**Hand-over after the visit to a water-treatment operator**

The operator needs a pneumatic quarter-turn rotary actuator for ball and butterfly valves. If air fails, the valve must close by itself, clockwise seen from above. There is no power at the valves. His own fitters do the repairs, and one was hurt by stored energy in an old unit. They must be able to open this one with hand tools and with no part able to fly out.

**Needs**
- Supply 6 bar, 8 bar at most.
- At 6 bar, 115 N·m left for the valve at the end of opening. The shaft rating is 329 N·m at 6 bar, with the return effort left out.
- At least 100 N·m to seat the valve without air.
- Swing 90°, each end adjustable by 5° either way.
- About 50 cycles a day, five years between overhauls.
- Outdoors, hosed down, -20 to +80 °C.
- Room: 370 mm long, 180 mm across, 215 mm from valve flange to shaft top. At most 15 kg, for one fitter on a ladder.

**Must fit**
- Valves: ISO 5211 F07 and F10, with 22 mm square stems set square or diagonal.
- Switch box: VDI/VDE 3845, M5 holes on 80 × 30 mm, shaft end 30 mm high.
- Solenoid valve: two 1/4 NPT ports 24 mm apart. It is held by two M5 screws, either 32 mm apart on the centre line or on one diagonal of 32 × 24 mm.

**Business**
With our valve-builder customers we expect 3,000 a year. Works cost should stay under $260. We machine and assemble valve actuators. Tooling money is $200,000, to be recovered in three years, and one fitter builds each unit.

**Design reasoning**

**What the brief asks of the shaft**

The hard moment is the end of opening. Air must then beat the fully loaded return and still leave 115 N·m. The return is weakest when the valve is closed, where it must still give 100 N·m. I allow 5 N·m plus 7.5 % for friction, an estimate to be tested. Strength is set by 8 bar against a stuck valve. Tooling allows $200,000 / 9,000 = $22 a unit, so large tooled pieces must serve both ends.

**Decisions**

1. **Two opposed pistons on one pinion.**
   - A single piston at the height limit could have a bore of 151 mm (215 less 30 of shaft and 34 of walls). It pushes 10.7 kN at 6 bar, and the shaft bearings would carry whatever of that reaches the teeth. Two opposed racks give a pure couple, so the bearings feel little except the end stops.
   - Bore 128 mm and pitch radius 24 mm give 2 × 7.72 kN × 0.024 m = 371 N·m at 6 bar, about 338 after friction.
   - A 30 mm pitch radius would need only a 114.5 mm bore, but six springs of this size, set touching, are 114 mm across and leave no room for the piston's skirt.

2. **Teeth that a casting can carry.**
   - Module 3 with 16 teeth gives 0.419 mm of piston travel a degree, 37.7 mm in all.
   - At 8 bar each rack carries at most 10.3 kN over about 61 mm. With a form factor of 0.45 that is 10,300 / (61 × 3 × 0.45) = 125 MPa, under the 160 MPa yield of A380. For a single push the rack can therefore be cast in one with its piston. Fatigue at the notched tooth roots, the pinion's included, must still be worked out for 91,000 cycles before release.
   - The pinion is free-cutting steel. Its weakest section is the 40 mm neck round the 31 mm broach relief: 61 MPa in torsion at 494 N·m.

3. **Twelve captive springs.**
   - One big spring at each end would fit, but it holds 2.6 kN with the valve closed and needs 48 mm to relax. One break would halve the closing torque.
   - Six smaller springs at each end are each held between two nylon retainers by a brass connector. When a cap is unbolted with the shaft closed, they grow 3 mm and are caught, while the bolts still have 50 mm of thread engaged.
   - With the shaft jammed open they grow 37.7 + 3 = 41 mm, or 43 mm at 95°. The cap bolts are therefore M10 × 70 and hold for 70 - 14.5 - 1.6 = 54 mm. Bolts of 40 mm would let go after 24, with the springs still pushing.
   - Wire of 4.5 mm, 38 mm outside and 12 working coils give 9.26 N/mm: 440 N closed, 790 N open. At the shaft that is 12 × 440 × 0.024 = 127 N·m and 228 N·m.
   - With 11 coils the caps could be 4.5 mm shallower, but the rate would be 0.84 N/mm higher and leave the valve only about 113 N·m at 95°, 2 short of its need.
   - With one spring broken, about 102 N·m is left to seat the valve, or 98 if set 5° past closed, so the 100 isn't sure until the pack is changed.
   - Half the length adds up as 44.5 to the piston crown, 6.5 of crown, 117 of spring pack and 5.2 of cap floor: 173.2 mm.

4. **An extruded body.**
   - A cast body would take a third large die. An extrusion die is cheap and gives the lengthwise air galleries without drilling.
   - The barrel is 139 mm across because the cap seal runs on 133 mm and needs a land outside it.
   - The barrel stands out past the flank, so a solenoid valve could not lie flat there. A bolted port plate brings the face to 74.5 mm from the shaft axis, 5 mm clear of the barrel.

5. **Stops that act on the shaft.**
   - A steel cam on a lobed seat meets one M12 screw at each end of the swing. The push is 143 N·m / 23 mm = 6.2 kN at 6 bar.
   - The worst case is 8 bar with the open stop set 5° in. The lever falls to 18.9 mm and the push rises to 14 kN.
   - The screw ends are rounded to R16.8, so contact stays within 1.5 mm of the screw axis.

6. **Plain bearings that a fitter can replace.**
   - The upper journal lies next to the stops and takes about 90 % of their push. Its acetal bush, 40 × 16 mm, sees 9 MPa at 6 bar. In the worst case it sees 24 MPa on the 13.4 mm that the body backs. I haven't shown that acetal bears this for long at 80 °C: a creep sum must settle it, and if it fails, the bush needs a stronger material.
   - A split acetal bush guides the lower journal.
   - Air pushes the pinion down with about 1.1 kN at 8 bar. A thrust washer, a steel washer and a circlip on the deck hold it.
   - Each piston runs on a guide band and a pad behind its rack, so aluminium does not rub on aluminium.

7. **Air inside the walls.** There are no hoses or cables. Port 2 leads straight between the pistons. Port 4 leads to a gallery that opens into both spring chambers through notches in the caps. The second gallery is plugged.

**Making, at 3,000 a year**

- Body: sawn from the extrusion, bored, faced on base and deck, milled, anodised.
- End caps and pistons: pressure die-cast A380, one die each, because the same piece turned round serves the other end. They need draft, cored pockets and even walls. Machining is kept to the cap's joint face, rib tips and bolt holes, and to the piston's head. Caps are powder coated.
- Pinion: turned with both journals in one chucking, milled, hobbed, broached, nickel plated. The hob needs 15.2 mm of run-out below the cam's collar.
- Stop cam: milled from C45 flat bar, with stop faces and bore in one set-up, then blackened.
- Port plate: sawn from its own extrusion, milled, anodised.
- Guide bands, lower bush, rack pads and thrust washer: moulded acetal. The upper bush is turned, so it has no draft and bears over its length.
- Retainers: moulded PA6. Connectors: cold-headed brass.
- Springs: coiled Cr-Si wire, ground, peened, preset, coated.
- Cap seals and gallery plugs: moulded NBR.
- Shaft washer: laser-cut stainless sheet.
- Bought: stainless screws, nuts and washers, the circlip, NBR O-rings.

**Assembly**

1. Press the upper bush up from inside the bore and lift the cam in below it.
2. Fit the lower bush and O-rings to the pinion and push it up through the cam. Two low lobes let it in only in time with the flats.
3. Fit thrust washer, steel washer and circlip.
4. Fit O-ring, guide band and pad to each piston. Push both pistons in together; their racks turn the pinion.
5. Fit the gallery plugs. Hang six ready-made spring packs on each piston's pins.
6. Draw the caps down crosswise with their seals.
7. Fit the stop screws, then the port plate. Cycle on air, set both ends, lock the nuts, test for leaks.

For service, vent the air. If the shaft stays open, first let the caps out on their bolts until the packs are caught, or the unbolted body would swing round the stem. That takes 41 mm more at each end; where 370 mm is all the room there is, drain the line and sling valve and actuator out, still bolted together, before touching the caps. Take the actuator off the valve. Then take off the caps and screw the stop screws right out. A spanner on the shaft flats then drives the pistons out. A tired spring pack is changed whole.

**Check against the brief**

| Target | Verdict |
|---|---|
| Closes clockwise without air | Met: the springs push both pistons inward, and the right one's rack, on the stop screws' side, so turns the shaft clockwise from above |
| 115 N·m at end of opening | To be tested at 95°, where the springs take 12 × 809 × 0.024 = 233 N·m and about 122 is left after friction; at 90° about 127 |
| 329 N·m shaft rating | To be tested; about 338 after friction |
| 100 N·m to seat | To be tested; about 112 after friction, 107 if set 5° past closed |
| 8 bar | Missed: the caps are too thin for proof at 12 bar; see below |
| 90°, 5° either way | Met: a stop screw goes 1.8 mm in or 2.2 mm out for 5°; at 95° the springs keep 10 mm to solid |
| Five years at 50 cycles a day | To be tested, about 91,000 cycles |
| Outdoors, -20 to +80 °C | To be tested |
| 370 × 180 × 215 mm | Met: 346.4 × 161 × 192 mm, stop screws backed out 5°; the length leaves 23.6 for thicker cap floors |
| 15 kg | Met: 12.2 kg, which leaves 2.8 for the thicker caps |
| Valve, switch box and solenoid faces | Met: M8 on 70 mm and M10 on 102 mm, 22 mm double-square socket; M5 on 80 × 30 mm, shaft end 30 mm high; 1/4 NPT ports 24 mm apart, M5 holes for both screw patterns |
| Opened with hand tools, nothing flies out | Not shown yet. The travel suffices: the packs are caught after 3 mm with the shaft closed, and after 41 mm, or 43 at 95°, with it jammed open; the cap bolts hold for 54. But a caught pack still loads its nylon retainers with 413 N, and their strength when aged, hot and crept must be calculated before release |
| $260 and $200,000 | Not costed: parts, labour and dies must be priced, and a trial build by one fitter timed, before release; shared castings, the extruded body and the unhardened pinion serve them, and the regulator for F07 valves comes on top |

**Weak spots**

- With 8 bar in the spring chamber I estimate a peak of 156 MPa in the cap, hardly under yield. At 12 bar, the usual 1.5 times for proof, that is 234 MPa, so the cap must be thickened until it stays under 160 there, the springs' push of 2.6 kN included, at some cost in weight. A stress calculation of the whole ribbed cap must first show how much of that metal belongs in the floor, the wall and the flange. A proof-pressure test must settle it.
- Cast racks on an unhardened pinion will bed in and wear. The cycle test must show how far.
- ISO 5211 rates F07 at 250 N·m. At 8 bar a stuck valve can see more, so each order for F07 valves includes a regulator for every actuator, set to 6 bar, that lets air flow back. One that does not could trap the air when the supply fails and keep the valve open.
- The upper bush is a press fit and comes out only downward, into the bore.

The model that follows doesn't have the thicker caps yet, and I hold back its release for them.

design.py (build123d, millimetres) builds the pieces and their assembly, and ends with product, the parts list, where each made piece names the folder of its shop programs. Its other words: bodies: what moves as one, the first standing still; joins: how the copies of a body hold; joints: a tree, each at 0 in the pose drawn; after: joints that move first; holds_by: the pair that keeps a setting, or hand, or load; flexible: thin and springy; stops: copies that meet at the end of a range; couples: gears, screws, belts and cables; springs: their two ends; order: each copy with the way it comes from, and how far; show: about six seconds of the product at work; comes_out: pulls right out; yearly: how many are made in a year; spec: the ratings, loads, sizes and flows of such a product; drives: what moves each axis. Part 1 of 2:

FILE: design.py
"""Spring-return rack-and-pinion air actuator for quarter-turn valves, size 300, ISO 5211 F07/F10."""
import math
from functools import cache

from build123d import *


# ---------------------------------------------------------------- body
LENGTH = 346.4
BODY_L, BODY_H, BARREL_D = 230, 162, 139
DECK_W, FOOT_W = 117, 114
DECK_R, FOOT_R, CREASE_R = 4, 2.5, 4
AXIS_Z = BODY_H / 2
FLANK = DECK_W / 2
BORE = 128
BORE_LEAD = (0.8, 2.5)  # lead-in for the piston seals, radial and axial
GALLERY_D, GALLERY_Y, GALLERY_Z = 7, 32, 147  # lengthwise air passages
UPPER_SEAT, LOWER_SEAT, SEAT_LEAD = 36, 55, 1.5  # pinion seats, bored in line from the faced base
BUSH_SEAT_D, BUSH_SEAT_TOP = 48, 155.2  # for the upper bush
RECESS_D, RECESS_TOP, RECESS_H = 87, 139, 12  # room for the stop cam
BOLT_INSET, BOLT_Z = 10.5, 70  # cap bolts: from the flanks, and from the bore axis
CAP_BOLTS = [(way * (width / 2 - BOLT_INSET), z) for width, z in ((DECK_W, BOLT_Z), (FOOT_W, -BOLT_Z)) for way in (-1, 1)]
STOP_X, STOP_Z = 23, 132.1
STOP_SPOT_FACE = (24.5, 1.2)  # diameter and depth: the washers lie half sunk
STOP_SEAL_D = 16.8  # 90 degree seat; the O-ring overfills it, thread groove included, so the washer wedges it to the root
STOP_FACE = FLANK - STOP_SPOT_FACE[1]
AIR_D, AIR_CHANNEL = 5, (6, 4)  # drillings, and the channel from port 4 up to the gallery
ACCESSORY_HOLES = [(x, y) for x in (-40, 40) for y in (-15, 15)]  # VDI/VDE 3845, 80 x 30
F07_D, F10_D = 70, 102  # ISO 5211 bolt circles

# Threads: major diameter, pitch, tap drill
M5, M6, M8, M10, M12 = (5, 0.8, 4.2), (6, 1, 5), (8, 1.25, 6.8), (10, 1.5, 8.5), (12, 1.75, 10.2)
# 1/4-18 NPT to ASME B1.20.1, cold formed with a taper tap, which leaves no chips in the air way: its drill is the pitch diameter
# halfway along the 10 mm that a fitting engages, and the tap raises the crests from there to the standard's 11.36 at the face
NPT, NPT_TAPER = (13.7, 1.411, 12.2), 1 / 16
ACCESSORY_DEEP, F07_DEEP, F10_DEEP, BOLT_DEEP, PLATE_SCREW_DEEP, SHAFT_TAP_DEEP = 8, 12, 15, 57, 11, 12
DRILL_BEYOND, DRILL_POINT, COUNTERSINK = 3, 140, 0.4  # pitches of plain hole under a thread; point angle; chamfer at its mouth

# ---------------------------------------------------------------- end cap
CAP_L = (LENGTH - BODY_L) / 2
CAP_END_D, CAP_RIM_R, CAP_CREASE = 131, 4, 12
CAP_FLOOR_D, CAP_FLOOR = 119.5, 5.2  # the spring chamber narrows from the bore to its floor
FLANGE_T, FLANGE_EDGE_R, FLANGE_DRAFT = 14.5, 1.5, 1.5
BOLT_HOLE, BOLT_CORE, BOLT_BOSS = 11, 10, 17
BOLT_TIE = 7  # webs of the flange's full depth tie the lower bolt bosses to the cup, as the gallery ears do the upper
CAP_RIB_T, CAP_RIB_IN, CAP_RIB_R = 6.4, 51, 6  # six ribs, blended into the floor, whose tips pilot the cap in the bore
PILOT_L, PILOT_PLAY = 3, 0.15
CAP_BOSS_D, CAP_BOSS_WALL, BOSS_LEAD = 37, 7.2, 1.2  # boss and wall funnel each spring pack onto its pin
NOTCH_W, NOTCH_DEEP = 7.2, 10  # from each gallery into the spring chamber
CAP_SEAL_D, CAP_SEAL_CORD, SEAL_EAR_R, SEAL_BLEND_R = 133, 2.6, 6.5, 5
CAP_GROOVE_W, CAP_GROOVE_DEEP, SEAL_LAND = 3.4, 2, 1.5
LIGHTENING_DEEP, LIGHTENING_RIM, LIGHTENING_R = 9, 2, 1.6  # cored pockets in the joint face
CORE_DRAFT, CAST_R, ROOT_FILLET, CORE_TIP_R = 2, 1.5, 0.8, 1

# ---------------------------------------------------------------- gearing
MODULE, TEETH, PRESSURE_ANGLE, BACKLASH = 3, 16, 20, 0.2
PITCH_R = MODULE * TEETH / 2
TIP_R, ROOT_R = PITCH_R + MODULE, PITCH_R - 1.25 * MODULE
TOOTH_PITCH = math.pi * MODULE
FACE_W, HOB_RUN_OUT = 66, 15.2  # over this run-out a hob of 70 rises clear of the cam's collar
MESH_PHASE = 0.25  # pitches from the pinion axis to the next rack tooth, valve closed
SWING, TRIM = 90, 5  # degrees, and the adjustment at each end
TRAVEL_PER_DEGREE = math.radians(PITCH_R)

# ---------------------------------------------------------------- piston
CROWN_X = 44.5  # from the pinion axis, valve closed
HEAD_L, HEAD_D, CROWN_T, CROWN_DRAFT, HEAD_LEAD = 26, BORE - 0.8, 6.5, 1, 2.5
SKIRT_BORE, SKIRT_DRAFT = 117, 2.5
PISTON_RING = (120.5, 4)  # O-ring, bore and cord
RING_GROOVE = (6, 5, 121)  # start, width, diameter: 12.5 % squeeze, for a sliding air seal
BAND_GROOVE = (15.3, 8.3, 124.6)
RACK_L, RACK_BACK, RACK_D, RACK_DRAFT = 85, 34, 123, 1.5
RACK_TEETH = range(-4, 2)  # counted from the tooth next to the pinion axis
RACK_PLAY, RACK_ROOT_R, RACK_ADDENDUM = 0.1, 1.1, 2.8  # the short tips clear the pinion's roots
RIB_T = 5.4
RIB_PITCH = (FACE_W - RIB_T) / 3
GUSSET_PITCH, GUSSET_T, GUSSET_L, GUSSET_ANGLE, GUSSET_R = 18, 6.4, 23.5, 25, 7  # the gussets blend into the rack and run out flat into the crown
RACK_POCKETS = [(-70, 19), (-43.5, 23), (-14, 26)]  # middle and length
HUB_D, HUB_WALL, WEB_T, WEB_IN = 38, 6, 5.4, 44
PAD_L, PAD_W, PAD_T, PAD_RIM, PAD_RIM_T, PAD_PLAY = 28, 60, 2.4, 3, 1.6, 0.15

# ---------------------------------------------------------------- pinion
PINION_BOTTOM, SHAFT_H = 0.5, 30
SHAFT_TOP = BODY_H + SHAFT_H
SHAFT_D, STUB_D, STUB_Z, STUB_CONE, STUB_RIM_R = 35, 32.2, 169, 1.8, 1.5
FLATS_D, FLATS_AF, FLATS_H, FLATS_CORNER_R, SLOT_W, SLOT_DEEP = 31.8, 21.9, 19.5, 3, 4.04, 4  # VDI/VDE 3845 shaft end: flats 22 h11 and slot 4 once plated
LOWER_D, LOWER_TOP, NECK_D, UPPER_D, COLLAR_H = 54.4, 23, 40, 35.4, 1.5
JOURNAL_D, JOURNAL_TOP = 40, 154.6  # the upper journal takes most of the stop screws' push
LOWER_RING, UPPER_RING = (49.5, 3), (31.5, 2.5)  # O-rings, squeezed 13 and 14 %
LOWER_RING_GROOVE, LOWER_BUSH_GROOVE = (3, 4, 49.8), (8.5, 9.3, 51.6)  # start, width, diameter
UPPER_RING_GROOVE = (157.2, 3.3, 31.7)
SOCKET_AF, SOCKET_D, SOCKET_DEEP, SOCKET_PILOT, PILOT_DEEP = 22.06, 30, 24.3, 23, 42  # ISO 5211 double square 22 H11
RELIEF_D, RELIEF_H = 31, 8  # undercut in which the broach's chips break off
LOBES, LOBE_D, LOBE_R, VALLEY_R, LOBE_LEAD = 8, 46.5, 3.5, 19, 2  # the cam's seat
KEY_LOBES, KEY_LOBE_R = (1, 5), 12  # two low lobes time the cam to the flats and the teeth
EDGE = 0.5  # chamfers

# ---------------------------------------------------------------- stop cam, bearings, washers
CAM_R, CAM_T, CAM_CORNER_R, CAM_PLAY, CAM_LEAD, CAM_Z = 31.5, 11, 5, 0.05, 1, 126.2
BUSH_D, BUSH_BORE, BUSH_H = BUSH_SEAT_D + 0.08, JOURNAL_D + 0.25, 17.2  # upper bush: pressed in, it has 0.15 of play, 0.1 at 80 C
BUSH_FLANGE_D, BUSH_FLANGE_T = 62, 1.5  # its flange is the inner thrust bearing
BAND_T, BAND_PLAY, BAND_DRAFT = 1.6, 0.3, 0.65  # split bearing bands
BAND_GAP, BUSH_GAP = 5, 2.5  # the splits stay open at 80 C
WASHER_D, THRUST_BORE, THRUST_T, WASHER_BORE, WASHER_T = 46, 36.2, 1.2, 35.4, 1
CLIP_Z = BODY_H + THRUST_T + WASHER_T
CLIP_T, CLIP_LUG, CLIP_B, CLIP_HOLE, CLIP_LUG_W, CLIP_GAP, CLIP_TURN = 1.5, 5.6, 3.9, 2.5, 5, 2, -90  # DIN 471 35 x 1.5
CLIP_GROOVE = (CLIP_Z, 1.6, 33)

# ---------------------------------------------------------------- spring packs
PACKS, PACK_CIRCLE = 6, 78
PIN_D, PIN_TIP_D, PIN_CORE, PIN_CORE_DRAFT = 12, 7, 5, 3.5  # cored pins with coned tips locate the packs
PISTON_PIN, CAP_PIN = (9, 11), (2, 6.5)  # height of the seat, and to the tip; a pack hangs on the piston's pin until the cap is on
RETAINER_D, RETAINER_T, RETAINER_FLOOR, RETAINER_WALL = 37, 1.8, 2.2, 1.8
RETAINER_BORE, RETAINER_LEAD, RETAINER_DRAFT = 12.2, 0.8, 0.6
GUIDE_D, GUIDE_H = 28.5, 5
DISH_T, DISH_R = (3.1, 2.6), 2  # the flange carries a loose pack's preload: its thickness at the stem and at the guide, and its blend
LONG_L, SHORT_L = 58.7, 10.7
ROD_D, ROD_HEAD, ROD_NECK_D, ROD_PLAY, ROD_FREE = 6, (9.5, 1.5), 5.4, 0.4, 3
ROD_TAIL, CLINCH = (4, 2.8), (6.2, 0.6)  # the hollow tail, outside and bore; rolled over, diameter and height
PACK_WASHER = (4.3, 9, 0.8)  # ISO 7089 M4
PISTON_SEAT, CAP_SEAT = CROWN_X + CROWN_T, LENGTH / 2 - CAP_FLOOR
PACK_L = CAP_SEAT - PISTON_SEAT
ROD_L = PACK_L - LONG_L - SHORT_L + RETAINER_FLOOR + ROD_FREE
# 9.26 N/mm: 440 N closed and 790 N open. Shear stress 412 to 740 MPa (490 to 878 with the curvature) in peened, preset wire of 1900 MPa;
# the ground ends leave 10 mm to solid at 95 degrees
SPRING_WIRE, SPRING_D, SPRING_COILS, SPRING_FREE = 4.5, 38, 12, 161
SPRING_L = PACK_L - 2 * RETAINER_T

# ---------------------------------------------------------------- port plate: VDI/VDE 3845 solenoid face
PLATE_L, PLATE_H, PLATE_TOP, PORT_FACE = 75, 48, 155, 74.5
PLATE_T = PORT_FACE - FLANK
PLATE_GAP, PLATE_R = 0.4, 0.5  # clear of the barrel; edges
PORT_X, PORT_Z = 12, 132.1
VALVE_HOLES = [(0, 16), (PORT_X, 16), (0, -16), (-PORT_X, -16)]  # x, and height above the ports
PLATE_SCREW_X, PLATE_SCREW_Z, PLATE_SCREW_L = 26, 146.5, 20
PLATE_SCREW_HOLE = (5.5, 10, 5.5)  # clearance, counterbore, its depth
PORT_RING, PORT_OVAL_RING, PORT_SEAT_DEEP = (14, 2), (21, 2), 1.55
PORT_SEAT_D = PORT_RING[0] + 2 * PORT_RING[1]
OVAL_L = math.pi * (PORT_OVAL_RING[0] - PORT_RING[0]) / 2  # straight part of the seat round port 4
PLUG_D, PLUG_L = 8, 10

# ---------------------------------------------------------------- standard fasteners
CAP_BOLT = (10, 70, 16, 6.4)  # ISO 4017: thread, length, across flats, head; long enough to hold the cap until the packs are caught, shaft open
STOP_SCREW = (12, 45, 18, 7.5)
STOP_END_R = 1.4 * STOP_SCREW[0]  # rounded end, ISO 4753 RN
CAP_WASHER, STOP_WASHER = (10.5, 18, 1.6), (13, 24, 2.5)  # ISO 7092 and ISO 7089
STOP_NUT_H, TIP_CHAMFER = 10.8, 0.6
STOP_RING, STOP_RING_PRESS = (10, 2.5), 0.25  # its bore is that of the thread's root; 193 mm3 of rubber in a room of 180

ON_FLOOR = (Align.CENTER, Align.CENTER, Align.MIN)
HANGING = (Align.CENTER, Align.CENTER, Align.MAX)


def tan(degrees):
    return math.tan(math.radians(degrees))


def polar(radius, degrees):
    return radius * math.cos(math.radians(degrees)), radius * math.sin(math.radians(degrees))


def flange_holes(circle):
    return [polar(circle / 2, 45 + 90 * k) for k in range(4)]


PACK_PLACES = [polar(PACK_CIRCLE / 2, 90 + 360 / PACKS * k) for k in range(PACKS)]
GALLERY_AT = (GALLERY_Y, GALLERY_Z - AXIS_Z)
GALLERY_R, GALLERY_ANGLE = math.hypot(*GALLERY_AT), math.degrees(math.atan2(GALLERY_AT[1], GALLERY_AT[0]))


def turned(profile, about=Axis.Z):
    """A solid of revolution from (radius, height) corners."""
    with BuildPart() as solid:
        with BuildSketch(Plane.XZ if about == Axis.Z else Plane.XY):
            with BuildLine():
                Polyline([p if about == Axis.Z else p[::-1] for p in profile], close=True)
            make_face()
        revolve(axis=about)
    return solid.part


def drilled_depth(thread, deep):
    return deep + DRILL_BEYOND * thread[1]


def tapped_hole(thread, deep):
    """A blind tapped hole that runs down from z = 0."""
    major, core, floor = thread[0] / 2, thread[2] / 2, drilled_depth(thread, deep)
    return turned([(0, 0), (major + COUNTERSINK, 0), (major, -COUNTERSINK), (major, -deep), (core, -deep), (core, -floor), (0, -floor - core / tan(DRILL_POINT / 2))])


def taper_port(through):
    """A 1/4 NPT port that runs down from z = 0."""
    major = NPT[0] / 2
    return turned([(0, 0), (major + COUNTERSINK, 0), (major, -COUNTERSINK), (major - through * NPT_TAPER / 2, -through), (0, -through)])


def groove(sizes, outside):
    """The four (radius, height) corners of a groove in a shaft."""
    start, width, d = sizes
    return [(outside / 2, start), (d / 2, start), (d / 2, start + width), (outside / 2, start + width)]


def body_outline():
    """Deck, barrel and foot, about the bore axis."""
    with BuildSketch() as outline:
        Rectangle(DECK_W, AXIS_Z, align=(Align.CENTER, Align.MIN))
        Rectangle(FOOT_W, AXIS_Z, align=(Align.CENTER, Align.MAX))
        Circle(BARREL_D / 2)
        fillet([v for v in outline.vertices() if 1 < abs(v.Y) < BARREL_D / 2], CREASE_R)
        fillet(outline.vertices().group_by(Axis.Y)[-1], DECK_R)
        fillet(outline.vertices().group_by(Axis.Y)[0], FOOT_R)
    return outline.sketch


def make_body():
    end, seat_lead = BODY_L / 2, SEAT_LEAD * tan(30)
    stop_side = Plane((0, -STOP_FACE, 0), x_dir=(1, 0, 0), z_dir=(0, -1, 0))
    port_side = Plane((0, FLANK, 0), x_dir=(-1, 0, 0), z_dir=(0, 1, 0))
    with BuildPart() as body:
        with BuildSketch(Plane.YZ):
            with Locations((0, AXIS_Z)):
                add(body_outline())
            with Locations((-GALLERY_Y, GALLERY_Z), (GALLERY_Y, GALLERY_Z)):
                Circle(GALLERY_D / 2, mode=Mode.SUBTRACT)
        extrude(amount=end, both=True)
        # Cylinder bore
        mouth, inner = BORE / 2 + BORE_LEAD[0], end - BORE_LEAD[1]
        with Locations((0, 0, AXIS_Z)):
            add(turned([(0, -end), (mouth, -end), (BORE / 2, -inner), (BORE / 2, inner), (mouth, end), (0, end)], Axis.X), mode=Mode.SUBTRACT)
        # Pinion seats and the recess for the cam
        lower, upper, recess = LOWER_SEAT / 2, UPPER_SEAT / 2, RECESS_D / 2
        add(turned([(0, 0), (lower + seat_lead, 0), (lower, SEAT_LEAD), (lower, RECESS_TOP - RECESS_H), (recess, RECESS_TOP - RECESS_H),
                    (recess, RECESS_TOP), (BUSH_SEAT_D / 2, RECESS_TOP), (BUSH_SEAT_D / 2, BUSH_SEAT_TOP), (upper + seat_lead, BUSH_SEAT_TOP),
                    (upper, BUSH_SEAT_TOP + SEAT_LEAD), (upper, BODY_H), (0, BODY_H)]), mode=Mode.SUBTRACT)
        # Valve flange
        for circle, thread, deep in ((F07_D, M8, F07_DEEP), (F10_D, M10, F10_DEEP)):
            with Locations(Rot(180, 0, 0)), Locations(*flange_holes(circle)):
                add(tapped_hole(thread, deep), mode=Mode.SUBTRACT)
        # Accessory face
        with Locations(Plane.XY.offset(BODY_H)), Locations(*ACCESSORY_HOLES):
            add(tapped_hole(M5, ACCESSORY_DEEP), mode=Mode.SUBTRACT)
        # Cap bolts
        for way in (1, -1):
            with Locations(Plane((way * end, 0, AXIS_Z), x_dir=(0, way, 0), z_dir=(way, 0, 0))), Locations(*CAP_BOLTS):
                add(tapped_hole(M10, BOLT_DEEP), mode=Mode.SUBTRACT)
        # Stop screws
        with Locations(stop_side), Locations((-STOP_X, STOP_Z), (STOP_X, STOP_Z)):
            Cylinder(M12[0] / 2, FLANK / 2, align=HANGING, mode=Mode.SUBTRACT)
            Cylinder(STOP_SPOT_FACE[0] / 2, 2 * STOP_SPOT_FACE[1], align=ON_FLOOR, mode=Mode.SUBTRACT)
            Cone(0, STOP_SEAL_D / 2, STOP_SEAL_D / 2, align=HANGING, mode=Mode.SUBTRACT)
        # Port 2 goes to the chamber between the pistons, port 4 to the gallery
        with Locations(port_side):
            with Locations((-PORT_X, PORT_Z)):
                Cylinder(AIR_D / 2, FLANK / 2, align=HANGING, mode=Mode.SUBTRACT)
            with Locations((PORT_X, GALLERY_Z)):
                Cylinder(AIR_D / 2, FLANK - GALLERY_Y, align=HANGING, mode=Mode.SUBTRACT)
            with Locations((-PLATE_SCREW_X, PLATE_SCREW_Z), (PLATE_SCREW_X, PLATE_SCREW_Z)):
                add(tapped_hole(M5, PLATE_SCREW_DEEP), mode=Mode.SUBTRACT)
        with BuildSketch(port_side):
            with Locations((PORT_X, (PORT_Z + GALLERY_Z) / 2)):
                SlotCenterToCenter(GALLERY_Z - PORT_Z, AIR_CHANNEL[0], rotation=90)
        extrude(amount=-AIR_CHANNEL[1], mode=Mode.SUBTRACT)
    return body.part


def seal_line(grow=0.0):
    """The area within the cap seal's centre line: a ring with an ear round each gallery."""
    with BuildSketch() as area:
        Circle(CAP_SEAL_D / 2 + grow)
        for angle in (GALLERY_ANGLE, 180 - GALLERY_ANGLE):
            with Locations(polar(GALLERY_R / 2, angle)):
                SlotCenterToCenter(GALLERY_R, 2 * (SEAL_EAR_R + grow), rotation=angle)
        fillet([v for v in area.vertices() if v.Y > 1 and abs(math.hypot(v.X, v.Y) - CAP_SEAL_D / 2 - grow) < 0.01], SEAL_BLEND_R - grow)
    return area.sketch


def cup_radius(x):
    """The cup carries the barrel on beside the flange, and tapers from a crease there."""
    crease = BARREL_D / 2 - min(x, CAP_CREASE) * tan(FLANGE_DRAFT)
    return crease - (crease - CAP_END_D / 2) * max(x - CAP_CREASE, 0) / (CAP_L - CAP_CREASE)


@cache
def cap_skin(stock):
    """The outside of the cap as one solid; stock lies on the joint face."""
    extra = 2 * CREASE_R  # the blend runs out past the joint face
    grow = extra * tan(FLANGE_DRAFT)
    with BuildPart() as skin:
        with BuildSketch(Plane.YZ.offset(-extra)):  # the flange follows deck and foot
            for width, radius, way in ((DECK_W, DECK_R, 1), (FOOT_W, FOOT_R, -1)):
                with Locations((0, way * AXIS_Z * 0.6)):
                    RectangleRounded(width + 2 * grow, AXIS_Z * 0.8 + 2 * grow, radius + grow)
        extrude(amount=FLANGE_T + extra, taper=FLANGE_DRAFT)
        fillet(skin.edges().group_by(Axis.X)[-1], FLANGE_EDGE_R)
        with BuildSketch(Plane.XY) as section:  # the cup
            Polygon((-extra, 0), (CAP_L, 0), *[(x, cup_radius(x)) for x in (CAP_L, CAP_CREASE, -extra)], align=None)
            fillet(section.vertices().group_by(Axis.X)[-1].sort_by(Axis.Y)[-1], CAP_RIM_R)
        revolve(axis=Axis.X)
        middles = [(e, e @ 0.5) for e in skin.edges()]
        fillet([e for e, p in middles if 1 - extra < p.X < FLANGE_T + 1 and abs(p.Z) > 1 and abs(math.hypot(p.Y, p.Z) - cup_radius(p.X)) < 0.01], CREASE_R)
        split(bisect_by=Plane.YZ.offset(-stock))
    return skin.part


def seat_pins(plane, seat, height):
    """Six pins that locate the spring packs."""
    pin = turned([(PIN_CORE / 2 - height * tan(PIN_CORE_DRAFT), 0), (PIN_D / 2, 0), (PIN_D / 2 - seat * tan(CORE_DRAFT), seat), (PIN_TIP_D / 2, height), (PIN_CORE / 2, height)])
    with BuildPart() as pins:
        with Locations(plane), Locations(*PACK_PLACES):
            add(pin)
    return pins.part


def hollow_boss(d, wall, height):
    """A cored boss on z = 0, drafted inside and outside, with a lead-in for the spring packs."""
    top = d / 2 - height * tan(CORE_DRAFT)
    return turned([(d / 2 - wall, 0), (d / 2, 0), (top + 2 * BOSS_LEAD * tan(CORE_DRAFT), height - 2 * BOSS_LEAD), (top - BOSS_LEAD, height), (d - wall - top, height)])


def round_roots(part, x, within):
    """Rounds the inside corners where ribs, pins, bosses and walls stand on the floor at x."""
    on_floor = part.edges().filter_by_position(Axis.X, x - 0.01, x + 0.01)
    return part.fillet(ROOT_FILLET, [e for e in on_floor if e.bounding_box().size.X < 0.01 and math.hypot((e @ 0.5).Y, (e @ 0.5).Z) < within])


def flange_pockets():
    """Cores that keep the cap's flange as thin as its walls."""
    top, under_bolt, land = AXIS_Z - LIGHTENING_RIM, BOLT_Z - BOLT_BOSS / 2, CAP_GROOVE_W / 2 + SEAL_LAND
    with BuildSketch() as pockets:
        for width, way in ((DECK_W, 1), (FOOT_W, -1)):
            with Locations((0, way * (top + under_bolt - 1) / 2)):
                Rectangle(width - 2 * BOLT_INSET - BOLT_BOSS, top - under_bolt + 1)
            tip = math.sqrt((CAP_SEAL_D / 2 + land) ** 2 - (width / 2 - LIGHTENING_RIM - 2 * LIGHTENING_R) ** 2)
            with Locations((0, way * (under_bolt + tip) / 2)):
                Rectangle(width - 2 * LIGHTENING_RIM, under_bolt - tip)
        add(seal_line(land), mode=Mode.SUBTRACT)
        for y, z in [(y, z) for y, z in CAP_BOLTS if z < 0]:
            with Locations((y, z)):
                Rectangle(BOLT_BOSS, BOLT_TIE, rotation=math.degrees(math.atan2(z, y)), align=(Align.MAX, Align.CENTER), mode=Mode.SUBTRACT)
        straight = pockets.edges().filter_by(GeomType.LINE)
        fillet([v for v in pockets.vertices() if any(e.distance_to(v) < 0.001 for e in straight)], LIGHTENING_R)
    return pockets.sketch


@cache
def cap_casting(stock=0.0):
    """The cap as it leaves the die; stock lies on the joint face and the pilots."""
    floor_x = CAP_L - CAP_FLOOR
    floor = Plane((floor_x, 0, 0), x_dir=(0, -1, 0), z_dir=(-1, 0, 0))
    joint = Plane.YZ.offset(-stock)
    rib_h, pilot = floor_x + PILOT_L, BORE / 2 - PILOT_PLAY
    with BuildPart() as ribs:
        with BuildSketch(floor):
            with PolarLocations(CAP_RIB_IN + BORE / 8, PACKS):
                RectangleRounded(BORE / 4, CAP_RIB_T, CAP_RIB_T / 2 - 0.2)
        extrude(amount=rib_h, taper=CORE_DRAFT)
        with Locations(floor):  # a slice of the floor takes the blends
            Cylinder(BORE, CAST_R, align=HANGING)
        fillet([e for e in ribs.edges().filter_by_position(Axis.X, floor_x - 0.01, floor_x + 0.01) if e.length < BORE], CAP_RIB_R)
        add(turned([(0, floor_x + CAST_R), (CAP_FLOOR_D / 2 + CAST_R, floor_x + CAST_R), (BORE / 2 + CAST_R, -stock),
                    (pilot + stock, -stock), (pilot + stock / 2, -PILOT_L), (0, -PILOT_L)], Axis.X), mode=Mode.INTERSECT)
    with BuildPart() as shell:
        add(cap_skin(stock))
        # Spring chamber, with a boss in the middle
        add(turned([(0, -stock), (0, floor_x), (CAP_FLOOR_D / 2, floor_x), (BORE / 2 + stock * (BORE - CAP_FLOOR_D) / 2 / floor_x, -stock)], Axis.X), mode=Mode.SUBTRACT)
        with Locations(floor):
            add(hollow_boss(CAP_BOSS_D, CAP_BOSS_WALL, rib_h))
        add(seat_pins(floor, *CAP_PIN))
    with BuildPart() as cap:
        add(round_roots(shell.part, floor_x, BORE / 2))
        # Ribs between the packs
        add(ribs.part)
        # Air notches
        with BuildSketch(Plane.YZ.offset(-PILOT_L)):
            for angle in (GALLERY_ANGLE, 180 - GALLERY_ANGLE):
                with Locations(polar((GALLERY_R + BORE / 2) / 2, angle)):
                    SlotCenterToCenter(GALLERY_R - BORE / 2, NOTCH_W, rotation=angle)
        extrude(amount=NOTCH_DEEP + PILOT_L, taper=1.5 * CORE_DRAFT, mode=Mode.SUBTRACT)
        # Pockets in the flange, and the cores of the bolt holes
        for area in flange_pockets().faces():
            with BuildPart(mode=Mode.SUBTRACT) as core:
                with BuildSketch(joint):
                    add(area)
                extrude(amount=LIGHTENING_DEEP + stock)
                draft([f for f in core.faces() if f.bounding_box().size.X > 1], joint, 1.5 * CORE_DRAFT)
                fillet(core.faces().sort_by(Axis.X)[-1].edges(), CORE_TIP_R)
        with Locations(joint), Locations(*CAP_BOLTS):
            Cone(BOLT_CORE / 2, BOLT_CORE / 2 - (FLANGE_T + stock) * tan(3), FLANGE_T + stock, align=ON_FLOOR, mode=Mode.SUBTRACT)
    return cap.part


def make_end_cap():
    with BuildPart() as cap:
        add(cap_casting())
        with BuildSketch(Plane.YZ):
            add(seal_line(CAP_GROOVE_W / 2))
            add(seal_line(-CAP_GROOVE_W / 2), mode=Mode.SUBTRACT)
        extrude(amount=CAP_GROOVE_DEEP, mode=Mode.SUBTRACT)
        with Locations(Plane.YZ), Locations(*CAP_BOLTS):
            Cylinder(BOLT_HOLE / 2, FLANGE_T, align=ON_FLOOR, mode=Mode.SUBTRACT)
    return cap.part


RACK_FLOOR = Plane((0, -RACK_BACK, 0), x_dir=(1, 0, 0), z_dir=(0, -1, 0))
POCKET_W = RIB_PITCH - RIB_T
CROWN_LINE = [(BORE * tan(CROWN_DRAFT), BORE - RACK_BACK), (0, -RACK_BACK), (BORE * tan(CROWN_DRAFT), -BORE - RACK_BACK)]


def rack_tooth(x):
    """The corners of the rack tooth at x, in plan."""
    half = TOOTH_PITCH / 4 - RACK_PLAY / 2
    tip, root = half - RACK_ADDENDUM * tan(PRESSURE_ANGLE), half + 1.25 * MODULE * tan(PRESSURE_ANGLE)
    tip_y, root_y = RACK_ADDENDUM - PITCH_R, -PITCH_R - 1.25 * MODULE
    return [(x + root, root_y), (x + tip, tip_y), (x - tip, tip_y), (x - root, root_y)]


@cache
def piston_casting(stock=0.0):
    """Head and rack in one; the crown is at x = 0, and stock lies round the head."""
    root_y, outside = -PITCH_R - 1.25 * MODULE, HEAD_D / 2 + stock
    seat = Plane.YZ.offset(CROWN_T)
    skirt_l = HEAD_L - CROWN_T
    with BuildPart() as rack:
        with BuildSketch(Plane.XY) as plan:
            teeth = [p for k in reversed(RACK_TEETH) for p in rack_tooth((k + MESH_PHASE) * TOOTH_PITCH - CROWN_X)]
            Polygon((CROWN_T / 2, -BORE / 2), (CROWN_T / 2, root_y), *teeth, (-RACK_L + 0.2, root_y), (-RACK_L, -RACK_BACK), (-RACK_L + 0.8, -BORE / 2), align=None)
            fillet([v for v in plan.vertices() if abs(v.Y - root_y) < 0.01 and 1 - RACK_L < v.X < 0], RACK_ROOT_R)
        extrude(amount=FACE_W, both=True)
        with BuildSketch(Plane.YZ):  # the sides are drafted both ways from the die's parting
            side, lean = FACE_W / 2, RACK_BACK * tan(RACK_DRAFT)
            Polygon((0, side - lean), (-RACK_BACK, side), (-2 * RACK_BACK, side - lean), (-2 * RACK_BACK, lean - side), (-RACK_BACK, -side), (0, lean - side), align=None)
            Circle(RACK_D / 2, mode=Mode.INTERSECT)
        extrude(amount=2 * RACK_L, both=True, mode=Mode.INTERSECT)
        with BuildSketch(RACK_FLOOR):
            for x, length in RACK_POCKETS:
                with Locations((x, -RIB_PITCH), (x, 0), (x, RIB_PITCH)):
                    RectangleRounded(length, POCKET_W, CAST_R)
        extrude(amount=RACK_BACK, taper=-CORE_DRAFT, mode=Mode.SUBTRACT)
        fillet([e for f in rack.faces().filter_by(Plane.XZ) if abs(f.center().Y + RACK_BACK) < 0.01 for e in f.edges()], ROOT_FILLET)
    with BuildPart() as gusset:
        foot, toe = root_y - 1, root_y + (GUSSET_L + CROWN_T / 2) / tan(GUSSET_ANGLE)
        with BuildSketch(Plane.YZ.offset(CROWN_T / 2)):
            half, lean = GUSSET_T / 2, (toe - foot) * tan(RACK_DRAFT)
            Polygon((foot, -half), (toe, lean - half), (toe, half - lean), (foot, half), align=None)
        extrude(amount=-2 * GUSSET_L)
        with BuildSketch(Plane.XY) as outline:
            heel = -GUSSET_L - GUSSET_R
            Polygon((heel, foot), (CROWN_T / 2, foot), (CROWN_T / 2, toe), (-GUSSET_L, root_y), (heel, root_y), align=None)
            fillet(outline.vertices().group_by(Axis.X)[1], GUSSET_R)
        extrude(amount=GUSSET_T, both=True, mode=Mode.INTERSECT)
    with BuildPart() as piston:
        add(turned([(0, -1), (0, CROWN_T), (SKIRT_BORE / 2, CROWN_T), (SKIRT_BORE / 2 + skirt_l * tan(SKIRT_DRAFT), HEAD_L), (outside, HEAD_L), (outside, -1)], Axis.X))
        with BuildSketch(Plane.XY):
            Polygon(*CROWN_LINE, (-HEAD_L, -BORE), (-HEAD_L, BORE), align=None)
        extrude(amount=BORE, both=True, mode=Mode.SUBTRACT)
        add(rack.part)
        with Locations(*[(0, 0, GUSSET_PITCH * (k - 1.5)) for k in range(4)]):
            add(gusset.part)
        crown = piston.faces().filter_by(lambda f: f.normal_at().X < -0.99).sort_by(SortBy.AREA)[-1]
        fillet([e for e in crown.edges().filter_by(GeomType.LINE) if (e @ 0.5).Y > root_y - 0.1], ROOT_FILLET)
        # Spring side: hub, webs between the packs, pins
        with Locations(seat):
            add(hollow_boss(HUB_D, HUB_WALL, skirt_l))
        with BuildSketch(seat):
            web_out = SKIRT_BORE / 2 + WEB_T / 2 + 1
            with PolarLocations((WEB_IN + web_out) / 2, PACKS):
                RectangleRounded(web_out - WEB_IN, WEB_T, CAST_R)
        extrude(amount=skirt_l - 1, taper=SKIRT_DRAFT)
        add(seat_pins(seat, *PISTON_PIN))
        add(round_roots(piston.part, CROWN_T, SKIRT_BORE / 2 + 1), mode=Mode.REPLACE)
    return piston.part


def head_profile():
    """The turned outside of the piston head, as (radius, x) corners."""
    r = HEAD_D / 2
    return [(r - HEAD_LEAD * tan(30), 0), (r, HEAD_LEAD), *groove(RING_GROOVE, HEAD_D), *groove(BAND_GROOVE, HEAD_D), (r, HEAD_L - EDGE), (r - EDGE, HEAD_L)]


def make_piston():
    with BuildPart() as piston:
        add(piston_casting())
        add(turned([*head_profile(), (BORE, HEAD_L), (BORE, 0)], Axis.X), mode=Mode.SUBTRACT)
    return piston.part


def make_rack_pad():
    """Lies on the back of the rack; its rim sits in the pocket at the rack's tip."""
    length, depth = RACK_POCKETS[0][1], RACK_D / 2 - RACK_BACK - PAD_RIM
    grow = depth * tan(CORE_DRAFT) - PAD_PLAY
    with BuildPart() as pad:
        with BuildSketch(Plane.YZ):
            Circle(RACK_D / 2 + PAD_T)
            Circle(RACK_D / 2, mode=Mode.SUBTRACT)
            Rectangle(BORE, PAD_W, align=(Align.MAX, Align.CENTER), mode=Mode.INTERSECT)
        extrude(amount=PAD_L / 2, both=True)
        with BuildSketch(RACK_FLOOR.offset(depth)):
            RectangleRounded(length + 2 * grow, POCKET_W + 2 * grow, CAST_R + grow)
            RectangleRounded(length + 2 * (grow - PAD_RIM_T), POCKET_W + 2 * (grow - PAD_RIM_T), CAST_R + grow - PAD_RIM_T, mode=Mode.SUBTRACT)
        extrude(amount=PAD_RIM + PAD_T / 4, taper=-CORE_DRAFT)
    return pad.part


def lobe_points(play=0.0):
    """Round the cam's seat: the start and the middle of each lobe and each valley."""
    step = 360 / LOBES
    along, across = polar(LOBE_D / 2 - LOBE_R, step / 2)
    far = along + math.sqrt((LOBE_R + VALLEY_R) ** 2 - across**2)
    along, across = polar(far, step / 2)
    points = []
    for k in range(LOBES):
        radius = KEY_LOBE_R if k in KEY_LOBES else LOBE_R
        centre = along - math.sqrt((radius + VALLEY_R) ** 2 - across**2)
        lobe = Vector(polar(centre, k * step))
        before, after = (lobe + (Vector(polar(far, (k + way / 2) * step)) - lobe).normalized() * (radius + play) for way in (-1, 1))
        points += [(before.X, before.Y), polar(centre + radius + play, k * step), (after.X, after.Y), polar(far - VALLEY_R + play, (k + 0.5) * step)]
    return points


def lobed(play=0.0):
    points = lobe_points(play)
    with BuildSketch() as seat:
        with BuildLine():
            for k in range(0, len(points), 2):
                ThreePointArc(points[k], points[k + 1], points[(k + 2) % len(points)])
        make_face()
    return seat.sketch


def tooth_gap():
    """The gap between two involute teeth of the pinion, about +x."""
    alpha = math.radians(PRESSURE_ANGLE)
    base = PITCH_R * math.cos(alpha)

    def half_gap(r):
        turn = math.acos(min(base / r, 1))
        return math.degrees((TOOTH_PITCH / 2 + BACKLASH) / (2 * PITCH_R) - (math.tan(alpha) - alpha) + math.tan(turn) - turn)

    radii = [base + (TIP_R + 0.3 - base) * (k / 6) ** 1.5 for k in range(7)]
    with BuildSketch() as gap:
        with BuildLine():
            for way in (1, -1):
                Spline([polar(r, way * half_gap(r)) for r in radii])
                TangentArc(polar(base, way * half_gap(base)), polar(ROOT_R, way * half_gap(base) / 2.5), tangent=(-1, 0))
            for r, angle in ((ROOT_R, half_gap(base) / 2.5), (radii[-1], half_gap(radii[-1]))):
                ThreePointArc(polar(r, -angle), (r, 0), polar(r, angle))
        make_face()
    return gap.sketch


GEAR_FROM, GEAR_TO = AXIS_Z - FACE_W / 2, CAM_Z - COLLAR_H - HOB_RUN_OUT
COLLAR_D, LOBES_TOP = LOBE_D + EDGE, CAM_Z + CAM_T - EDGE
SOCKET_TOP = PINION_BOTTOM + SOCKET_DEEP


def socket_corners():
    """Two squares at 45 degrees, their corners cut off."""
    half, corner = SOCKET_AF / 2, SOCKET_D / 2
    spread = math.degrees(math.atan((half * math.sqrt(2) - corner) / corner))
    inner, outer = half / math.cos(math.radians(22.5)), corner / math.cos(math.radians(spread))
    return [p for k in range(8) for p in (polar(outer, 45 * k - spread), polar(outer, 45 * k + spread), polar(inner, 45 * k + 22.5))]


def shaft_end(grow=0.0):
    """Across the flats."""
    with BuildSketch() as end:
        Circle(FLATS_D / 2 + grow)
        Rectangle(FLATS_AF + 2 * grow, 2 * (FLATS_D + grow), mode=Mode.INTERSECT)
        fillet([v for v in end.vertices() if abs(v.Y) > 1 and abs(v.X) > 1], FLATS_CORNER_R + grow)
    return end.sketch


def make_pinion():
    lower, neck, collar, journal, upper, shaft, stub = (d / 2 for d in (LOWER_D, NECK_D, COLLAR_D, JOURNAL_D, UPPER_D, SHAFT_D, STUB_D))
    pilot, flats_z = SOCKET_PILOT / 2, SHAFT_TOP - FLATS_H
    with BuildPart() as pinion:
        add(turned([
            (0, PINION_BOTTOM + PILOT_DEEP), (pilot, PINION_BOTTOM + PILOT_DEEP), *groove((SOCKET_TOP, RELIEF_H, RELIEF_D), SOCKET_PILOT)[::-1],
            (pilot, PINION_BOTTOM), (lower - EDGE, PINION_BOTTOM), (lower, PINION_BOTTOM + EDGE),
            *groove(LOWER_RING_GROOVE, LOWER_D), *groove(LOWER_BUSH_GROOVE, LOWER_D), (lower, LOWER_TOP - 2 * EDGE), (lower - 2 * EDGE, LOWER_TOP),
            (neck, LOWER_TOP), (neck, GEAR_FROM), (TIP_R, GEAR_FROM), (TIP_R, GEAR_TO), (neck, GEAR_TO), (neck, CAM_Z - COLLAR_H),
            (collar, CAM_Z - COLLAR_H), (collar, LOBES_TOP - LOBE_LEAD), (journal + EDGE, LOBES_TOP), (journal, LOBES_TOP),
            (journal, JOURNAL_TOP - EDGE), (journal - EDGE, JOURNAL_TOP), (upper, JOURNAL_TOP), *groove(UPPER_RING_GROOVE, UPPER_D), (upper, BODY_H), (shaft, BODY_H + EDGE),
            *groove(CLIP_GROOVE, SHAFT_D), (shaft, STUB_Z), (stub, STUB_Z + STUB_CONE), (stub, flats_z), (0, flats_z)]))
        # Teeth
        with BuildSketch(Plane.XY.offset(GEAR_FROM)):
            with PolarLocations(0, TEETH, start_angle=MESH_PHASE * 360 / TEETH - 90):
                add(tooth_gap())
        extrude(amount=GEAR_TO - GEAR_FROM, mode=Mode.SUBTRACT)
        # Seat of the stop cam
        with BuildSketch(Plane.XY.offset(CAM_Z)):
            Circle(COLLAR_D)
            add(lobed(), mode=Mode.SUBTRACT)
        extrude(amount=CAM_T, mode=Mode.SUBTRACT)
        # Drive socket for the valve stem
        with BuildSketch(Plane.XY.offset(PINION_BOTTOM)):
            Polygon(*socket_corners(), align=None)
        extrude(amount=SOCKET_DEEP, mode=Mode.SUBTRACT)
        # Flats, slot and thread for a switch box or positioner
        with BuildSketch(Plane.XY.offset(flats_z)):
            add(shaft_end())
        extrude(amount=FLATS_H)
        fillet(pinion.faces().sort_by(Axis.Z)[-1].edges(), STUB_RIM_R)
        with Locations((0, 0, SHAFT_TOP)):
            Box(SLOT_W, SHAFT_D, SLOT_DEEP, align=HANGING, mode=Mode.SUBTRACT)
            add(tapped_hole(M6, SLOT_DEEP + SHAFT_TAP_DEEP), mode=Mode.SUBTRACT)
    return pinion.part


def cam_outline(grow=0.0):
    with BuildSketch() as outline:
        Rectangle(2 * (CAM_R + grow), 2 * (CAM_R + grow))
        fillet([v for v in outline.vertices() if v.X * v.Y < 0], CAM_CORNER_R + grow)
        fillet([v for v in outline.vertices() if v.X * v.Y > 0], CAM_R + grow)
    return outline.sketch


def make_stop_cam():
    """Two square corners meet the stop screws; it fits only in time with the flats, and either way up."""
    with BuildPart() as cam:
        with BuildSketch():
            add(cam_outline())
            add(lobed(CAM_PLAY), mode=Mode.SUBTRACT)
        extrude(amount=CAM_T)
        chamfer([e for face in cam.faces().filter_by(Plane.XY) for e in face.inner_wires()[0].edges()], CAM_LEAD)
    return cam.part


def band_core(seat):
    """Inner radius at the bottom and at the top, and width, of the band for a groove."""
    width = seat[1] - BAND_PLAY
    return seat[2] / 2 + width * tan(BAND_DRAFT), seat[2] / 2, width


def split_band(seat, gap):
    """A bearing band that springs into its groove."""
    bottom, top, width = band_core(seat)
    with BuildPart() as band:
        add(turned([(bottom, 0), (bottom + BAND_T, 0), (top + BAND_T, width), (top, width)]))
        with BuildSketch():
            with Locations((-top, 0)):
                Rectangle(6 * BAND_T, gap)
        extrude(amount=width, taper=-2 * BAND_DRAFT, mode=Mode.SUBTRACT)
    return band.part


def make_guide_band():
    return split_band(BAND_GROOVE, BAND_GAP)


def make_upper_bush():
    """Bears the stop screws' push on 40 x 16 mm: 8 MPa closed and 9 MPa open at 6 bar, 16 MPa at 8 bar."""
    outside, inside, flange = BUSH_D / 2, BUSH_BORE / 2, BUSH_FLANGE_D / 2
    return turned([(inside + EDGE, 0), (flange, 0), (flange, BUSH_FLANGE_T), (outside, BUSH_FLANGE_T),
                   (outside, BUSH_H - 2 * EDGE), (outside - EDGE, BUSH_H), (inside, BUSH_H), (inside, EDGE)])


def make_lower_bush():
    return split_band(LOWER_BUSH_GROOVE, BUSH_GAP)


def ring(bore, outside, thickness):
    with BuildPart() as washer:
        with BuildSketch():
            Circle(outside / 2)
            Circle(bore / 2, mode=Mode.SUBTRACT)
        extrude(amount=thickness)
    return washer.part


def make_thrust_washer():
    return ring(THRUST_BORE, WASHER_D, THRUST_T)


def make_shaft_washer():
    return ring(WASHER_BORE, WASHER_D, WASHER_T)


def retainer_bore(length, seat):
    """The bore's corners from the flange up: its seat has the draft of the pin."""
    floor, mouth = length - RETAINER_FLOOR, RETAINER_BORE / 2
    waist = mouth - seat * tan(CORE_DRAFT)
    return [(mouth - RETAINER_LEAD * tan(CORE_DRAFT), RETAINER_LEAD), (waist, seat), (waist - (floor - seat) * tan(RETAINER_DRAFT), floor)]


def retainer_hollow(length, hole, seat):
    """The inside of a retainer, as (radius, height) corners from the flange up."""
    return [(RETAINER_BORE / 2 + RETAINER_LEAD, 0), *retainer_bore(length, seat), (hole / 2, length - RETAINER_FLOOR), (hole / 2, length)]


def retainer(length, hole, seat):
    """A flange with a guide for the spring and a hollow stem for the connector."""
    stem, guide, lean = RETAINER_BORE / 2 + RETAINER_WALL, GUIDE_D / 2, GUIDE_H * tan(CORE_DRAFT)
    guide_in, guide_top = guide - 0.9 * RETAINER_WALL, RETAINER_T + GUIDE_H
    corner = retainer_bore(length, seat)[-1]  # under the floor, rounded as far as the connector's head leaves room
    with BuildPart() as part:
        add(turned([*retainer_hollow(length, hole, seat), (stem - (length - RETAINER_T) * tan(RETAINER_DRAFT), length), (stem, DISH_T[0]),
                    (guide_in, DISH_T[1]), (guide_in + lean, guide_top), (guide - lean, guide_top), (guide, RETAINER_T), (RETAINER_D / 2, RETAINER_T), (RETAINER_D / 2, 0)]))
        for (r, z), radius in (((stem, DISH_T[0]), DISH_R), ((guide_in, DISH_T[1]), RETAINER_WALL / 2), (corner, round(corner[0] - (ROD_HEAD[0] + ROD_PLAY) / 2, 1))):
            fillet(part.edges().filter_by(GeomType.CIRCLE).filter_by(lambda e: abs(e.radius - r) + abs(e.arc_center.Z - z) < 0.01), radius)
    return part.part


LONG_RETAINER, SHORT_RETAINER = (LONG_L, ROD_D + ROD_PLAY, PISTON_PIN[0]), (SHORT_L, ROD_NECK_D + 0.1, CAP_PIN[0])


def make_long_retainer():
    return retainer(*LONG_RETAINER)


def make_short_retainer():
    return retainer(*SHORT_RETAINER)


def connector_profile():
    """From the axis at the head to the foot of the tail; the short retainer stands on the shoulder at z = 0."""
    head, thick = ROD_HEAD[0] / 2, ROD_HEAD[1]
    return [(0, -ROD_L - thick), (head, -ROD_L - thick), (head, -ROD_L), (ROD_D / 2, -ROD_L), (ROD_D / 2, 0),
            (ROD_NECK_D / 2, 0), (ROD_NECK_D / 2, RETAINER_FLOOR), (ROD_TAIL[0] / 2, RETAINER_FLOOR)]


def make_connector():
    """Holds a pack's preload. Its head slides in the long retainer; its hollow tail is rolled over a steel washer,
    which stands on the neck's shoulder, so that the 2.5 kN of setting pass by the nylon."""
    tail, bore, rim, washer_top = ROD_TAIL[0] / 2, ROD_TAIL[1] / 2, CLINCH[0] / 2, RETAINER_FLOOR + PACK_WASHER[2]
    top = washer_top + CLINCH[1]
    return turned([*connector_profile(), (tail, washer_top), (rim, washer_top), (rim, top), (bore, top), (bore, RETAINER_FLOOR), (0, RETAINER_FLOOR)])


def make_spring():
    """The room that the coil fills, valve closed; its ends are ground flat."""
    return ring(SPRING_D - 2 * SPRING_WIRE, SPRING_D, SPRING_L)


def plate_section():
    """Across the port plate, from the flank and the ports' height."""
    with BuildSketch() as section:
        with Locations((0, PLATE_TOP - PORT_Z)):
            Rectangle(PLATE_T, PLATE_H, align=(Align.MIN, Align.MAX))
        with Locations((-FLANK, AXIS_Z - PORT_Z)):
            Circle(BARREL_D / 2 + PLATE_GAP, mode=Mode.SUBTRACT)
        fillet(section.vertices(), PLATE_R)
    return section.sketch


def make_port_plate():
    face = Plane((0, PLATE_T, 0), x_dir=(-1, 0, 0), z_dir=(0, 1, 0))
    with BuildPart() as plate:
        with BuildSketch(Plane.YZ):
            add(plate_section())
        extrude(amount=PLATE_L / 2, both=True)
        with Locations(face):
            with GridLocations(2 * PORT_X, 0, 2, 1):
                add(taper_port(PLATE_T), mode=Mode.SUBTRACT)
            with Locations(*[(-x, z) for x, z in VALVE_HOLES]):
                add(tapped_hole(M5, ACCESSORY_DEEP), mode=Mode.SUBTRACT)
            with Locations((0, PLATE_SCREW_Z - PORT_Z)), GridLocations(2 * PLATE_SCREW_X, 0, 2, 1):
                CounterBoreHole(PLATE_SCREW_HOLE[0] / 2, PLATE_SCREW_HOLE[1] / 2, PLATE_SCREW_HOLE[2], PLATE_T)
        with BuildSketch(Plane.XZ):  # seats of the two rings
            with Locations((PORT_X, 0)):
                Circle(PORT_SEAT_D / 2)
            with Locations((-PORT_X, OVAL_L / 2)):
                SlotCenterToCenter(OVAL_L, PORT_SEAT_D, rotation=90)
        extrude(amount=-PORT_SEAT_DEEP, mode=Mode.SUBTRACT)
    return plate.part


def cord(area, thickness):
    """A round cord along the rim of a flat area."""
    path = area.faces()[0].outer_wire()
    with BuildPart() as seal:
        with BuildSketch(Plane(path @ 0, x_dir=(0, 0, 1), z_dir=path % 0)):
            Circle(thickness / 2)
        sweep(path=path)
    return seal.part


def make_cap_seal():
    return cord(seal_line(), CAP_SEAL_CORD)


def make_gallery_plug():
    r = PLUG_D / 2
    return turned([(0, 0), (r, 0), (r, PLUG_L - 2), (r - 1, PLUG_L), (0, PLUG_L)])


# ---------------------------------------------------------------- bought parts
def make_o_ring(bore, thickness):
    with BuildPart() as seal:
        Torus((bore + thickness) / 2, thickness / 2)
    return seal.part


def make_oval_ring():
    """A round O-ring as it lies in the oblong seat."""
    with BuildSketch() as area:
        SlotCenterToCenter(OVAL_L, PORT_SEAT_D - PORT_OVAL_RING[1], rotation=90)
    return cord(area.sketch, PORT_OVAL_RING[1])


def make_stop_ring():
    """A round O-ring as the washer wedges it into its seat; the rest of its rubber lies in the screw's thread."""
    inner, leg = M12[0] / 2, (STOP_SEAL_D - M12[0]) / 2
    with BuildPart() as seal:
        with BuildSketch(Plane.XZ) as section:
            Polygon((inner, 0), (inner, -leg), (inner + leg, 0), align=None)
            offset(amount=STOP_RING_PRESS, kind=Kind.INTERSECTION)
            fillet(section.vertices(), 2 * STOP_RING_PRESS)
        revolve(axis=Axis.Z)
    return seal.part


def hexagon(across, height):
    corner = across / math.sqrt(3)
    bevel = (corner - across / 2) * tan(30) + 0.1
    with BuildPart() as head:
        with BuildSketch():
            RegularPolygon(corner, 6)
        extrude(amount=height)
        add(turned([(0, 0), (across / 2 - 0.1, 0), (corner + 0.1, bevel), (corner + 0.1, height - bevel), (across / 2 - 0.1, height), (0, height)]), mode=Mode.INTERSECT)
    return head.part


def shank(d, length):
    return turned([(0, 0), (d / 2, 0), (d / 2, TIP_CHAMFER - length), (d / 2 - TIP_CHAMFER, -length), (0, -length)])


def make_hex_bolt(d, length, across, head):
    with BuildPart() as bolt:
        add(hexagon(across, head))
        add(shank(d, length))
    return bolt.part


def make_stop_screw():
    """Its rounded end meets the cam near the screw's axis at any setting."""
    d, length, across, head = STOP_SCREW
    tip, rim = (0, -length), (d / 2, STOP_END_R - math.sqrt(STOP_END_R**2 - (d / 2) ** 2) - length)
    with BuildPart() as screw:
        with BuildSketch(Plane.XZ):
            with BuildLine():
                Polyline(tip, (0, 0), (d / 2, 0), rim)
                TangentArc(tip, rim, tangent=(1, 0))
            make_face()
        revolve(axis=Axis.Z)
        add(hexagon(across, head))
    return screw.part


def make_lock_nut():
    with BuildPart() as nut:
        add(hexagon(STOP_SCREW[2], STOP_NUT_H))
        Hole(STOP_SCREW[0] / 2)
    return nut.part

def make_plate_screw():
    """ISO 4762 M5."""
    head_d, head_h, key, key_deep = 8.5, 5, 4, 2.75
    with BuildPart() as screw:
        Cylinder(head_d / 2, head_h, align=ON_FLOOR)
        chamfer(screw.edges().sort_by(Axis.Z)[-1], 0.4)
        add(shank(M5[0], PLATE_SCREW_L))
        with BuildSketch(Plane.XY.offset(head_h)):
            RegularPolygon(key / 2, 6, major_radius=False)
        extrude(amount=-key_deep, mode=Mode.SUBTRACT)
    return screw.part


def make_circlip():
    inner, across = CLIP_GROOVE[2] / 2, (CLIP_GAP + CLIP_LUG_W) / 2
    with BuildPart() as clip:
        with BuildSketch() as flat:
            with Locations((0, 0.2 * CLIP_B)):
                Circle(inner + 0.8 * CLIP_B)  # off centre: the ring thins towards its lugs
            with Locations((-across, -0.6 * inner), (across, -0.6 * inner)):
                Rectangle(CLIP_LUG_W, inner + CLIP_LUG, align=(Align.CENTER, Align.MAX))
            Circle(inner + CLIP_LUG, mode=Mode.INTERSECT)
            Circle(inner, mode=Mode.SUBTRACT)
            Rectangle(CLIP_GAP, inner + 2 * CLIP_LUG, align=(Align.CENTER, Align.MAX), mode=Mode.SUBTRACT)
            fillet(flat.vertices(), 0.15 * CLIP_B)
            down = math.sqrt((inner + CLIP_LUG - CLIP_HOLE) ** 2 - across**2)
            with Locations((-across, -down), (across, -down)):
                Circle(CLIP_HOLE / 2, mode=Mode.SUBTRACT)
        extrude(amount=CLIP_T)
    return clip.part


# ---------------------------------------------------------------- places
def middle(seat):
    return seat[0] + seat[1] / 2


def outward(x, y=0.0, z=0.0):
    """On the bore axis, with the piece's z toward the right cap."""
    return Location(Plane((x, y, z), x_dir=(0, 1, 0), z_dir=(1, 0, 0)))


def inward(x, y=0.0, z=0.0):
    return Location(Plane((x, y, z), x_dir=(0, -1, 0), z_dir=(-1, 0, 0)))


def on_stop_side(x, y):
    return Location((x, -y, STOP_Z), (90, 0, 0))


def on_port_side(x, y, z):
    return Location((x, y, z), (-90, 0, 0))


ENDS = [Location((0, 0, AXIS_Z)), Location((0, 0, AXIS_Z), (0, 0, 180))]  # right, left
STOPS = [STOP_X, -STOP_X]  # closed, open

if __name__ == "__main__":
    cap, piston, pad, band = make_end_cap(), make_piston(), make_rack_pad(), make_guide_band()
    cap_seal, plug, pack_washer = make_cap_seal(), make_gallery_plug(), ring(*PACK_WASHER)
    spring, connector, long_retainer, short_retainer = make_spring(), make_connector(), make_long_retainer(), make_short_retainer()
    cap_bolt, cap_washer, plate_screw = make_hex_bolt(*CAP_BOLT), ring(*CAP_WASHER), make_plate_screw()
    stop_screw, stop_washer, lock_nut = make_stop_screw(), ring(*STOP_WASHER), make_lock_nut()
    piston_ring, stop_ring = make_o_ring(*PISTON_RING), make_stop_ring()
    packs = [(end, y, z) for end in ENDS for y, z in PACK_PLACES]
    bolts = [(end, y, z) for end in ENDS for y, z in CAP_BOLTS]
    flange_x, ring_y = BODY_L / 2 + FLANGE_T, FLANK + PORT_SEAT_DEEP / 2
    assembly = Compound(children=[
        Location() * make_body(),  # Body-1
        *[end * Pos(BODY_L / 2) * cap for end in ENDS],  # End cap
        *[end * outward(BODY_L / 2 + CAP_GROOVE_DEEP / 2) * cap_seal for end in ENDS],  # Cap seal
        *[end * outward(flange_x, y, z) * cap_washer for end, y, z in bolts],  # Cap washer
        *[end * outward(flange_x + CAP_WASHER[2], y, z) * Rot(0, 0, 30) * cap_bolt for end, y, z in bolts],  # Cap bolt
        inward(BODY_L / 2, -GALLERY_Y, GALLERY_Z) * plug,  # Gallery plug-1
        outward(-BODY_L / 2, -GALLERY_Y, GALLERY_Z) * plug,  # Gallery plug-2
        Location() * make_pinion(),  # Pinion-1
        Pos(0, 0, CAM_Z) * make_stop_cam(),  # Stop cam-1
        Pos(0, 0, LOWER_BUSH_GROOVE[0] + BAND_PLAY / 2) * make_lower_bush(),  # Lower bush-1
        Pos(0, 0, RECESS_TOP - BUSH_FLANGE_T) * make_upper_bush(),  # Upper bush-1
        Pos(0, 0, middle(LOWER_RING_GROOVE)) * make_o_ring(*LOWER_RING),  # Lower shaft seal-1
        Pos(0, 0, middle(UPPER_RING_GROOVE)) * make_o_ring(*UPPER_RING),  # Upper shaft seal-1
        Pos(0, 0, BODY_H) * make_thrust_washer(),  # Thrust washer-1
        Pos(0, 0, BODY_H + THRUST_T) * make_shaft_washer(),  # Shaft washer-1
        Pos(0, 0, CLIP_Z) * Rot(0, 0, CLIP_TURN) * make_circlip(),  # Circlip-1
        *[end * Pos(CROWN_X) * piston for end in ENDS],  # Piston
        *[end * outward(CROWN_X + middle(RING_GROOVE)) * piston_ring for end in ENDS],  # Piston seal
        *[end * inward(CROWN_X + BAND_GROOVE[0] + BAND_GROOVE[1] - BAND_PLAY / 2) * band for end in ENDS],  # Guide band
        *[end * Pos(CROWN_X + RACK_POCKETS[0][0]) * pad for end in ENDS],  # Rack pad
        *[end * outward(PISTON_SEAT, y, z) * long_retainer for end, y, z in packs],  # Long retainer
        *[end * outward(PISTON_SEAT + RETAINER_T, y, z) * spring for end, y, z in packs],  # Spring
        *[end * inward(CAP_SEAT, y, z) * short_retainer for end, y, z in packs],  # Short retainer
        *[end * outward(CAP_SEAT - SHORT_L, y, z) * connector for end, y, z in packs],  # Connector
        *[end * outward(CAP_SEAT - SHORT_L + RETAINER_FLOOR, y, z) * pack_washer for end, y, z in packs],  # Pack washer
        *[on_stop_side(x, CAM_R + STOP_SCREW[1]) * stop_screw for x in STOPS],  # Stop screw
        *[on_stop_side(x, STOP_FACE + STOP_WASHER[2]) * lock_nut for x in STOPS],  # Lock nut
        *[on_stop_side(x, STOP_FACE) * stop_washer for x in STOPS],  # Stop washer
        *[on_stop_side(x, STOP_FACE) * stop_ring for x in STOPS],  # Stop screw seal
        Pos(0, FLANK, PORT_Z) * make_port_plate(),  # Port plate-1
        on_port_side(PORT_X, ring_y, PORT_Z) * make_o_ring(*PORT_RING),  # Port 2 seal-1
        on_port_side(-PORT_X, ring_y, PORT_Z + OVAL_L / 2) * make_oval_ring(),  # Port 4 seal-1
        *[on_port_side(x, PORT_FACE - PLATE_SCREW_HOLE[2], PLATE_SCREW_Z) * plate_screw for x in (-PLATE_SCREW_X, PLATE_SCREW_X)],  # Plate screw
    ])

# ---------------------------------------------------------------- product
# Supply: air at port 2, 6 bar nominal and 8 at most; it lifts the springs from 2.2 bar and makes the full stroke from 4.1.
# The spring chambers breathe through port 4. There are no electrics.
# Before friction, air gives 371 N m at 6 bar and the springs 127 N m closed and 228 N m open; air less springs is 244 and 143 N m.
# Greased seals, teeth and pads take about 5 N m and 7.5 %, which leaves 112 N m to seat the valve and 127 N m at the end of the air stroke.
SUPPLY_BAR, MOST_BAR = 6, 8
